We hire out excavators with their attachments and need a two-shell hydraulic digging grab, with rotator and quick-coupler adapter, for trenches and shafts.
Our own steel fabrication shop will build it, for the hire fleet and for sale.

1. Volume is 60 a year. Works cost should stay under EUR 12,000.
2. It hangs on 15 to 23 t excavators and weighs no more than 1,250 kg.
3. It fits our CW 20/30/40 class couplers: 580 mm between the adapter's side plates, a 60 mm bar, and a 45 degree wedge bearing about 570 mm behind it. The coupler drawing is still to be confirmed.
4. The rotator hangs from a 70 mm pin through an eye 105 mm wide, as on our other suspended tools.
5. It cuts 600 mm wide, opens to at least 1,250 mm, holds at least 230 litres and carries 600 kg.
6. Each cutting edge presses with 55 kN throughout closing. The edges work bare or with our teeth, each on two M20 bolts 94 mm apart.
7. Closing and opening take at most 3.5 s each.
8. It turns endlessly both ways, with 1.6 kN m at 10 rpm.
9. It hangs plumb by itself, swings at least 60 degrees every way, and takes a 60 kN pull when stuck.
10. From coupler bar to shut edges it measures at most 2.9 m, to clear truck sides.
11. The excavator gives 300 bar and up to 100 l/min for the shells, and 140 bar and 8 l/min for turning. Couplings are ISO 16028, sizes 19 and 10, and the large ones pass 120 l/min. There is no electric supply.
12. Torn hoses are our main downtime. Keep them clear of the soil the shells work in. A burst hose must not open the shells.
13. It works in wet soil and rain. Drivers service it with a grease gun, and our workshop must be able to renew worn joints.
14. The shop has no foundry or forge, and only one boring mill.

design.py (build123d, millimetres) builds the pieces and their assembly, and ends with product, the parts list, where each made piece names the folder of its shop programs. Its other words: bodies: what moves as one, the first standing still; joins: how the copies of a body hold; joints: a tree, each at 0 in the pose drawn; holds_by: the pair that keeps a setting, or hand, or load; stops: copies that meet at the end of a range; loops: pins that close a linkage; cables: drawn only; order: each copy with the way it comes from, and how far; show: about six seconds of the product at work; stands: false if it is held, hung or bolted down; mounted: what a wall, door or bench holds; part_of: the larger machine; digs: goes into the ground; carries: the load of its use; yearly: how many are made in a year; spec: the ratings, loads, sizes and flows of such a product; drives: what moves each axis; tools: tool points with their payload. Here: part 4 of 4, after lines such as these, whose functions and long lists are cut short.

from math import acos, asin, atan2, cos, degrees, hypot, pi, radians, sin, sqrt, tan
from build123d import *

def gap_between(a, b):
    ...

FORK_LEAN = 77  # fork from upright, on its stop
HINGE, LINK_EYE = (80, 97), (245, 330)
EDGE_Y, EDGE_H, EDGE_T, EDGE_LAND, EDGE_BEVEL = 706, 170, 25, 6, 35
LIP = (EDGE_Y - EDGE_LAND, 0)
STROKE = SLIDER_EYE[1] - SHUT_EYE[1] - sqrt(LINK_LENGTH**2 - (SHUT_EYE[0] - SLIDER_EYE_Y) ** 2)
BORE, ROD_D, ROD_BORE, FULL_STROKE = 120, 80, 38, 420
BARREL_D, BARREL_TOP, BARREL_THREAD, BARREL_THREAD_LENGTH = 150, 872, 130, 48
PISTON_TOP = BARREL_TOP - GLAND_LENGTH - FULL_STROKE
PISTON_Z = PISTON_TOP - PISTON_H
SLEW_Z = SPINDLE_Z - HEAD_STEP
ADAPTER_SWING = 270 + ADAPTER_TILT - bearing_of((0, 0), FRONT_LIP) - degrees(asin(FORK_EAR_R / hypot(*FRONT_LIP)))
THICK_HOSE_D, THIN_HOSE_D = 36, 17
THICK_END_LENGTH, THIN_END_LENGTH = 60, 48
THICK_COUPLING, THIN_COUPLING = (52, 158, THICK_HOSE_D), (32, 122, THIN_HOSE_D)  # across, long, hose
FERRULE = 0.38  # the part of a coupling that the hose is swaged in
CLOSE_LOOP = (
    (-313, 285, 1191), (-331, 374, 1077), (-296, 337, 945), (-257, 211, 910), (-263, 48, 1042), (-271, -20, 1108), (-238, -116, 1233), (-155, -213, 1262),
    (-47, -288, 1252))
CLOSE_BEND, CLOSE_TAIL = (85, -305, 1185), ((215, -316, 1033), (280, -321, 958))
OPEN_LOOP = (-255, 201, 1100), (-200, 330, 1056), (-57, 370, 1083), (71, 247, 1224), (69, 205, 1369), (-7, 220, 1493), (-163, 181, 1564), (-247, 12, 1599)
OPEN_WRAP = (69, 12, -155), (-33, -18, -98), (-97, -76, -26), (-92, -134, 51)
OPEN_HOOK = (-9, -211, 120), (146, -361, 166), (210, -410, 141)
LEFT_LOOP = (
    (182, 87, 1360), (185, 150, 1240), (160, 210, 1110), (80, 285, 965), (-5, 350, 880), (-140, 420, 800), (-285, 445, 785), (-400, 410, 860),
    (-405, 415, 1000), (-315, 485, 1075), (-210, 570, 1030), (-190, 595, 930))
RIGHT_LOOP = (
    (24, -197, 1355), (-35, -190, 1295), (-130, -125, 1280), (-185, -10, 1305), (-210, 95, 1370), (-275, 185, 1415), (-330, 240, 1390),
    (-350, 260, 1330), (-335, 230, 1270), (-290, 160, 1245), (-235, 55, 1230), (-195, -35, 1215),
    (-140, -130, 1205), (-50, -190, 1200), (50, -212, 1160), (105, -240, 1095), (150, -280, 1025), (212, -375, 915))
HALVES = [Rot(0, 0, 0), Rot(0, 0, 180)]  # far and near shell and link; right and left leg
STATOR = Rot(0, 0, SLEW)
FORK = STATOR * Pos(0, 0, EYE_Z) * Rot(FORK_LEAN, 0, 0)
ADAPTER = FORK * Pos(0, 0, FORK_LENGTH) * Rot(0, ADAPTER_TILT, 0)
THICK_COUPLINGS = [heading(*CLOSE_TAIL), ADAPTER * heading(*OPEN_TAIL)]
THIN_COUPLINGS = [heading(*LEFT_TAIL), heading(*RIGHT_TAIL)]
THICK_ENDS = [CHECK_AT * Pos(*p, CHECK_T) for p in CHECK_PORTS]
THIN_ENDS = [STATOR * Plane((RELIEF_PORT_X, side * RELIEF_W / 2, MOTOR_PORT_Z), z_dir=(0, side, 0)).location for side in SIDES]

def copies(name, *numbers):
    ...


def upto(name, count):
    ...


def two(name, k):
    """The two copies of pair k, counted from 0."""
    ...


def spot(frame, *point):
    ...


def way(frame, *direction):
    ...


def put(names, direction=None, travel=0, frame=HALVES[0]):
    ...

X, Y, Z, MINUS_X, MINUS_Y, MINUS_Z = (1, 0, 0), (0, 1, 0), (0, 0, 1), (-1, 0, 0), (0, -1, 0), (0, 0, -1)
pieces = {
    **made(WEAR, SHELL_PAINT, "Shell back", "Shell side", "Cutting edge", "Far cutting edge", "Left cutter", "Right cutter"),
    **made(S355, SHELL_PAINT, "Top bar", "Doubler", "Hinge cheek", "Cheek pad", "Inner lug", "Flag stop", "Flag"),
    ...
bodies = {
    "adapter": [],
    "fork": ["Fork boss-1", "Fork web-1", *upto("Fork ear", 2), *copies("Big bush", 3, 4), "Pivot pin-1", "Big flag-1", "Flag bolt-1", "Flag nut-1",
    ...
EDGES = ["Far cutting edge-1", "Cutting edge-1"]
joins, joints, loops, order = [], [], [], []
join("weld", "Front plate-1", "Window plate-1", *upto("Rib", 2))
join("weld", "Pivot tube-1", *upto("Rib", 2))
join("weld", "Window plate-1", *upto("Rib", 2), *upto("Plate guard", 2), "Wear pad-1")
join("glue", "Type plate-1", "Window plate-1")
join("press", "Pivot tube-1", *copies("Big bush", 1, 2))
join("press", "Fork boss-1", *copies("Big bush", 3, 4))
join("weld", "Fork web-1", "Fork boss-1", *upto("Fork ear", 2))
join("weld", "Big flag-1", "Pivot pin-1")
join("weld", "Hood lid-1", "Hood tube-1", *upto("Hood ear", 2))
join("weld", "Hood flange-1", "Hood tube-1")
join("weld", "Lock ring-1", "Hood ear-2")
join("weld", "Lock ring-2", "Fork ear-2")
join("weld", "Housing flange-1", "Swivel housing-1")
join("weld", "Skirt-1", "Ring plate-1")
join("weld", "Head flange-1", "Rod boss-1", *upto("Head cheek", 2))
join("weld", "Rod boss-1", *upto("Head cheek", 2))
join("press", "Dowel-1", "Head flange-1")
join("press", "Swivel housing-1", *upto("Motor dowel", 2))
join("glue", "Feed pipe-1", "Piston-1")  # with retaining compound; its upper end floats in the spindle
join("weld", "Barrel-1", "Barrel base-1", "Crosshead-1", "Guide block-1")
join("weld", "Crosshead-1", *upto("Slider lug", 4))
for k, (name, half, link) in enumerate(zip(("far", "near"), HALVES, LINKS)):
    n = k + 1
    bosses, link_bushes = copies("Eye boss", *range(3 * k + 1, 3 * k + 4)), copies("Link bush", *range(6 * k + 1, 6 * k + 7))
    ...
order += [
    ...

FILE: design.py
    put("@cylinder", Z, 750), *[put(two("Leg shim", k), X, 100, half) for k, half in enumerate(HALVES)],
    put(copies("Leg washer", 1, 3), MINUS_Y, 20), put(upto("Leg bolt", 2), MINUS_Y, 260), put(copies("Leg washer", 2, 4), Y, 60), put(upto("Leg nut", 2), Y, 60)]
for k, (name, half) in enumerate(zip(("far", "near"), HALVES)):
    order += [
        {"put": [f"@{name} link"], "path": [way(half, 0, 0, -135), way(half, 0, 300, 0)]}, put(two("Link shim", 3 * k + 2), Y, 110, half),
        put(f"@slider pin {k + 1}", X, 140, half), put([f"Flag screw-{k + 5}"], X, 50, half), put(f"Nipple-{k + 9}", X, 40, half),
        put(f"@{name} shell", Y, 400, half)]
    for i, side in enumerate((X, MINUS_X)):
        m = 2 * k + i + 1
        order += [put(two("Hinge shim", m - 1), MINUS_Z, 100), put(f"Hinge pin-{m}", side, 170, half),
                  put(two("Link shim", 3 * k + i), Y, 110, half), put(f"@shell pin {m}", side, 160, half),
                  put([f"Flag screw-{m}", f"Nipple-{m}", f"Nipple-{m + 4}"], side, 50, half)]
for k, half in enumerate(HALVES):
    order += [put(f"Axle holder-{k + 1}", Z, 70), put(two("Holder screw", k), X, 50, half)]
order += [
    put(["Slewing inner ring-1", "Slewing outer ring-1"], Z, 280), put(upto("Inner ring screw", 12), Z, 70),
    put("@ring", Z, 310), put(upto("Outer ring screw", 12), Z, 70), put(["Ring cover-1", "Long cover-1"], Z, 20),
    put([*upto("Cover screw", 2), *upto("Long cover screw", 2), "Nipple-13"], Z, 40),
    put("@housing", Z, 210), put(upto("Housing screw", 8), Z, 230),
    put(["Motor-1", "Motor shaft-1"], Z, 80), put(upto("Motor screw", 4), Z, 180), put("@hood", Z, 170), put(upto("Hood screw", 8), Z, 360),
    put("@relief valve", X, 80, STATOR), put(upto("Relief screw", 4), X, 130, STATOR),
    put("@check valve", MINUS_X, 40, STATOR), put(upto("Check screw", 2), MINUS_X, 70, STATOR),
    put(upto("Thick hose end", 2), MINUS_X, 40, STATOR), put("Thin hose end-1", Y, 40, STATOR), put("Thin hose end-2", MINUS_Y, 40, STATOR),
    put("@fork", Z, 160, FORK), put("Eye pin-1", X, 300, STATOR), put("Cross bolt-1", Y, 140, STATOR), put("Cross nut-1", MINUS_Y, 60, STATOR),
    put("@adapter", X, 200, FORK), put("@pivot pin", Y, 560, FORK),
    put("Flag bolt-1", Y, 50, FORK), put("Flag nut-1", Y, 50, FORK),
    put("Cross bolt-2", Z, 140, FORK), {"put": ["Cross nut-2"], "path": [way(FORK, 0, 0, -30), way(FORK, 0, -80, 0)]},
    *[put(c, MINUS_Z, 40, at) for c, at in zip(upto("Thick coupling", 2) + upto("Thin coupling", 2), THICK_COUPLINGS + THIN_COUPLINGS)]]


def hose(d, finish, *stations):
    """Each station is a body and either a point that the hose passes, or a place whose z it follows."""
    points = [at.position if isinstance(at, Location) else Vector(at) for _, at in stations]
    through = []
    for k, (body, at) in enumerate(stations):
        along = way(at, *Z) if isinstance(at, Location) else ((points[k + 1] - points[k]).normalized() + (points[k] - points[k - 1]).normalized()).normalized()
        through.append([body, [round(v, 1) for v in points[k]], [round(v, 3) for v in along]])
    return {"d": d, "finish": finish, "through": through}


def on(body, *places):
    return [(body, at) for at in places]


def hose_tail(name, beside, copy, at, length):
    """A coupling dangles on its hose until it is plugged into the excavator."""
    bodies[name] = [copy]
    joints.append({"name": name, "type": "ball", "on": beside, "moves": name, "at": spot(at, 0, 0, 0), "axis": way(at, *Z), "slack": True})
    return on(name, at, at * Pos(0, 0, FERRULE * length))


# The grab has no electrics: the excavator's valves feed and stop it through four hoses.
#   Close, 300 bar, 100 l/min: DN19 hose, check valve, upper ring groove, spindle, feed pipe, under the piston.
#   Open, 300 bar, 60 l/min: DN19 hose, check valve (which it unlocks), lower ring groove, spindle, hollow rod, over the piston.
#   The check valve's reliefs lie on the cylinder's side of it and open each side into the other line at 350 bar, whatever stands there.
#   Turn left and turn right, 140 bar, 8 l/min: DN10 hoses, relief valve (160 bar), motor.
GUARDED, BARE = "#55534e plastic", "black rubber"
cables = [
    hose(THICK_HOSE_D, GUARDED, *on("rotator", THICK_ENDS[1] * Pos(0, 0, THICK_END_LENGTH), *CLOSE_LOOP, CLOSE_BEND),
         *hose_tail("close hose", "rotator", "Thick coupling-1", THICK_COUPLINGS[0], THICK_COUPLING[1])),
    hose(THICK_HOSE_D, GUARDED, *on("rotator", THICK_ENDS[0] * Pos(0, 0, THICK_END_LENGTH), *OPEN_LOOP),
         *on("adapter", *[spot(ADAPTER, *p) for p in OPEN_WRAP + OPEN_HOOK]),
         *hose_tail("open hose", "adapter", "Thick coupling-2", THICK_COUPLINGS[1], THICK_COUPLING[1])),
    hose(THIN_HOSE_D, BARE, *on("rotator", THIN_ENDS[0] * Pos(0, 0, THIN_END_LENGTH), *LEFT_LOOP),
         *hose_tail("left hose", "rotator", "Thin coupling-1", THIN_COUPLINGS[0], THIN_COUPLING[1])),
    hose(THIN_HOSE_D, BARE, *on("rotator", THIN_ENDS[1] * Pos(0, 0, THIN_END_LENGTH), *RIGHT_LOOP),
         *hose_tail("right hose", "rotator", "Thin coupling-2", THIN_COUPLINGS[1], THIN_COUPLING[1]))]

PRESSURE, PAYLOAD, LIFT, SLEW_TORQUE = 300, 600, 60000, 1600  # bar, kg of soil, N of pull on the suspension, N m
EDGE_FORCE = 55000
CYLINDER_FORCE = round(PRESSURE / 10 * pi * BORE**2 / 4, -3)

product = {
    "name": "Clamshell grab 600 with rotator and coupler adapter",
    "yearly": 60,
    "part_of": "excavator",
    "stands": False,
    "mounted": upto("Hook plate", 2),
    "digs": [c for name in ("far shell", "near shell", "far link", "near link") for c in bodies[name]] + ["Barrel-1", "Barrel base-1"],
    "pieces": pieces,
    "bodies": bodies,
    "joins": joins,
    "joints": [
        {"name": "tilt", "type": "hinge", "on": "adapter", "moves": "fork", "at": spot(ADAPTER, 0, 0, 0), "axis": way(ADAPTER, *Y), "range": [0, ADAPTER_SWING],
         "holds_by": "load"},
        {"name": "swing", "type": "hinge", "on": "fork", "moves": "rotator", "at": spot(FORK, 0, 0, 0), "axis": way(FORK, *X), "range": [0, 2 * FORK_LEAN],
         "holds_by": "load"},
        {"name": "slew", "type": "hinge", "on": "rotator", "moves": "carrier", "at": [0, 0, SLEW_Z], "axis": Z},
        {"name": "cylinder", "type": "slide", "on": "carrier", "moves": "slider", "at": [0, 0, BARREL_TOP], "axis": MINUS_Z, "range": [0, STROKE]},
        *joints],
    "loops": loops,
    "stops": [
        {"joint": "tilt", "at": 0, "between": ["Front plate-1", "Fork ear-1"]},
        {"joint": "tilt", "at": ADAPTER_SWING, "between": ["Front plate-1", "Fork ear-1"]},
        {"joint": "swing", "at": 0, "between": ["Fork web-1", "Hood lid-1"]},
        {"joint": "swing", "at": 2 * FORK_LEAN, "between": ["Fork web-1", "Hood lid-1"]},
        {"joint": "cylinder", "at": 0, "between": ["Piston-1", "Barrel base-1"]},
        {"joint": "cylinder", "at": STROKE, "between": EDGES}],
    "drives": [
        {"joint": "slew", "by": ["Motor-1", "Motor shaft-1"], "rated": SLEW_TORQUE, "peak": 1800, "speed": 60, "brake": False},
        # Closing, at 300 and 350 bar; opening pulls 188 kN. Its brake is the check valve, which holds the shells shut
        {"joint": "cylinder", "by": ["Piston-1", "Barrel-1"], "rated": CYLINDER_FORCE, "peak": 395000, "speed": 147, "brake": True}],

    "tools": [{"on": edge, "at": spot(half, 0, *LIP), "payload_kg": PAYLOAD / 2} for edge, half in zip(EDGES, HALVES)],
    "cables": cables,
    "order": order,
    "show": [
        {"move": {"slew": 90}, "seconds": 1.4},
        {"move": {"cylinder": STROKE}, "seconds": 1.8},
        {"move": {"swing": 18, "tilt": 18, "slew": 135}, "seconds": 0.9},
        {"move": {"swing": 0, "tilt": 0, "slew": 180}, "seconds": 0.9},
        {"move": {"cylinder": 0}, "seconds": 1.4}],
    "carries": [{"on": upto("Shell back", 2), "newtons": PAYLOAD * 9.81}],
    "spec": {
        "grams": 1000000,
        "size": [None, 2 * EDGE_Y, None],
        "work": [{"drive": "cylinder", "by": "fluid", "out": "far shell", "travel": 85, "newtons": EDGE_FORCE * gap_between(HINGE, LIP), "rated": CYLINDER_FORCE}],
        "loads": [{"in": "Barrel-1", "bar": PRESSURE}, {"joint": "slew", "newton_metres": SLEW_TORQUE},
                  {"on": "Pivot tube-1", "newtons": LIFT, "way": way(ADAPTER, *MINUS_Z)}],
        "mates": [["Check valve-1", "G3/4"], ["Relief valve-1", "G3/8"]],
        "flows": [
            {"of": "hydraulic oil", "bar": PRESSURE, "in": spot(THICK_ENDS[1], 0, 0, THICK_END_LENGTH / 2),
             "out": [0, 0, PISTON_Z - STROKE / 4], "open": {"cylinder": STROKE / 2}, "bore": 10},
            {"of": "hydraulic oil", "bar": PRESSURE, "in": spot(THICK_ENDS[0], 0, 0, THICK_END_LENGTH / 2),
             "out": [(ROD_D + BORE) / 4, 0, PISTON_TOP + 100], "bore": 8}]},
}
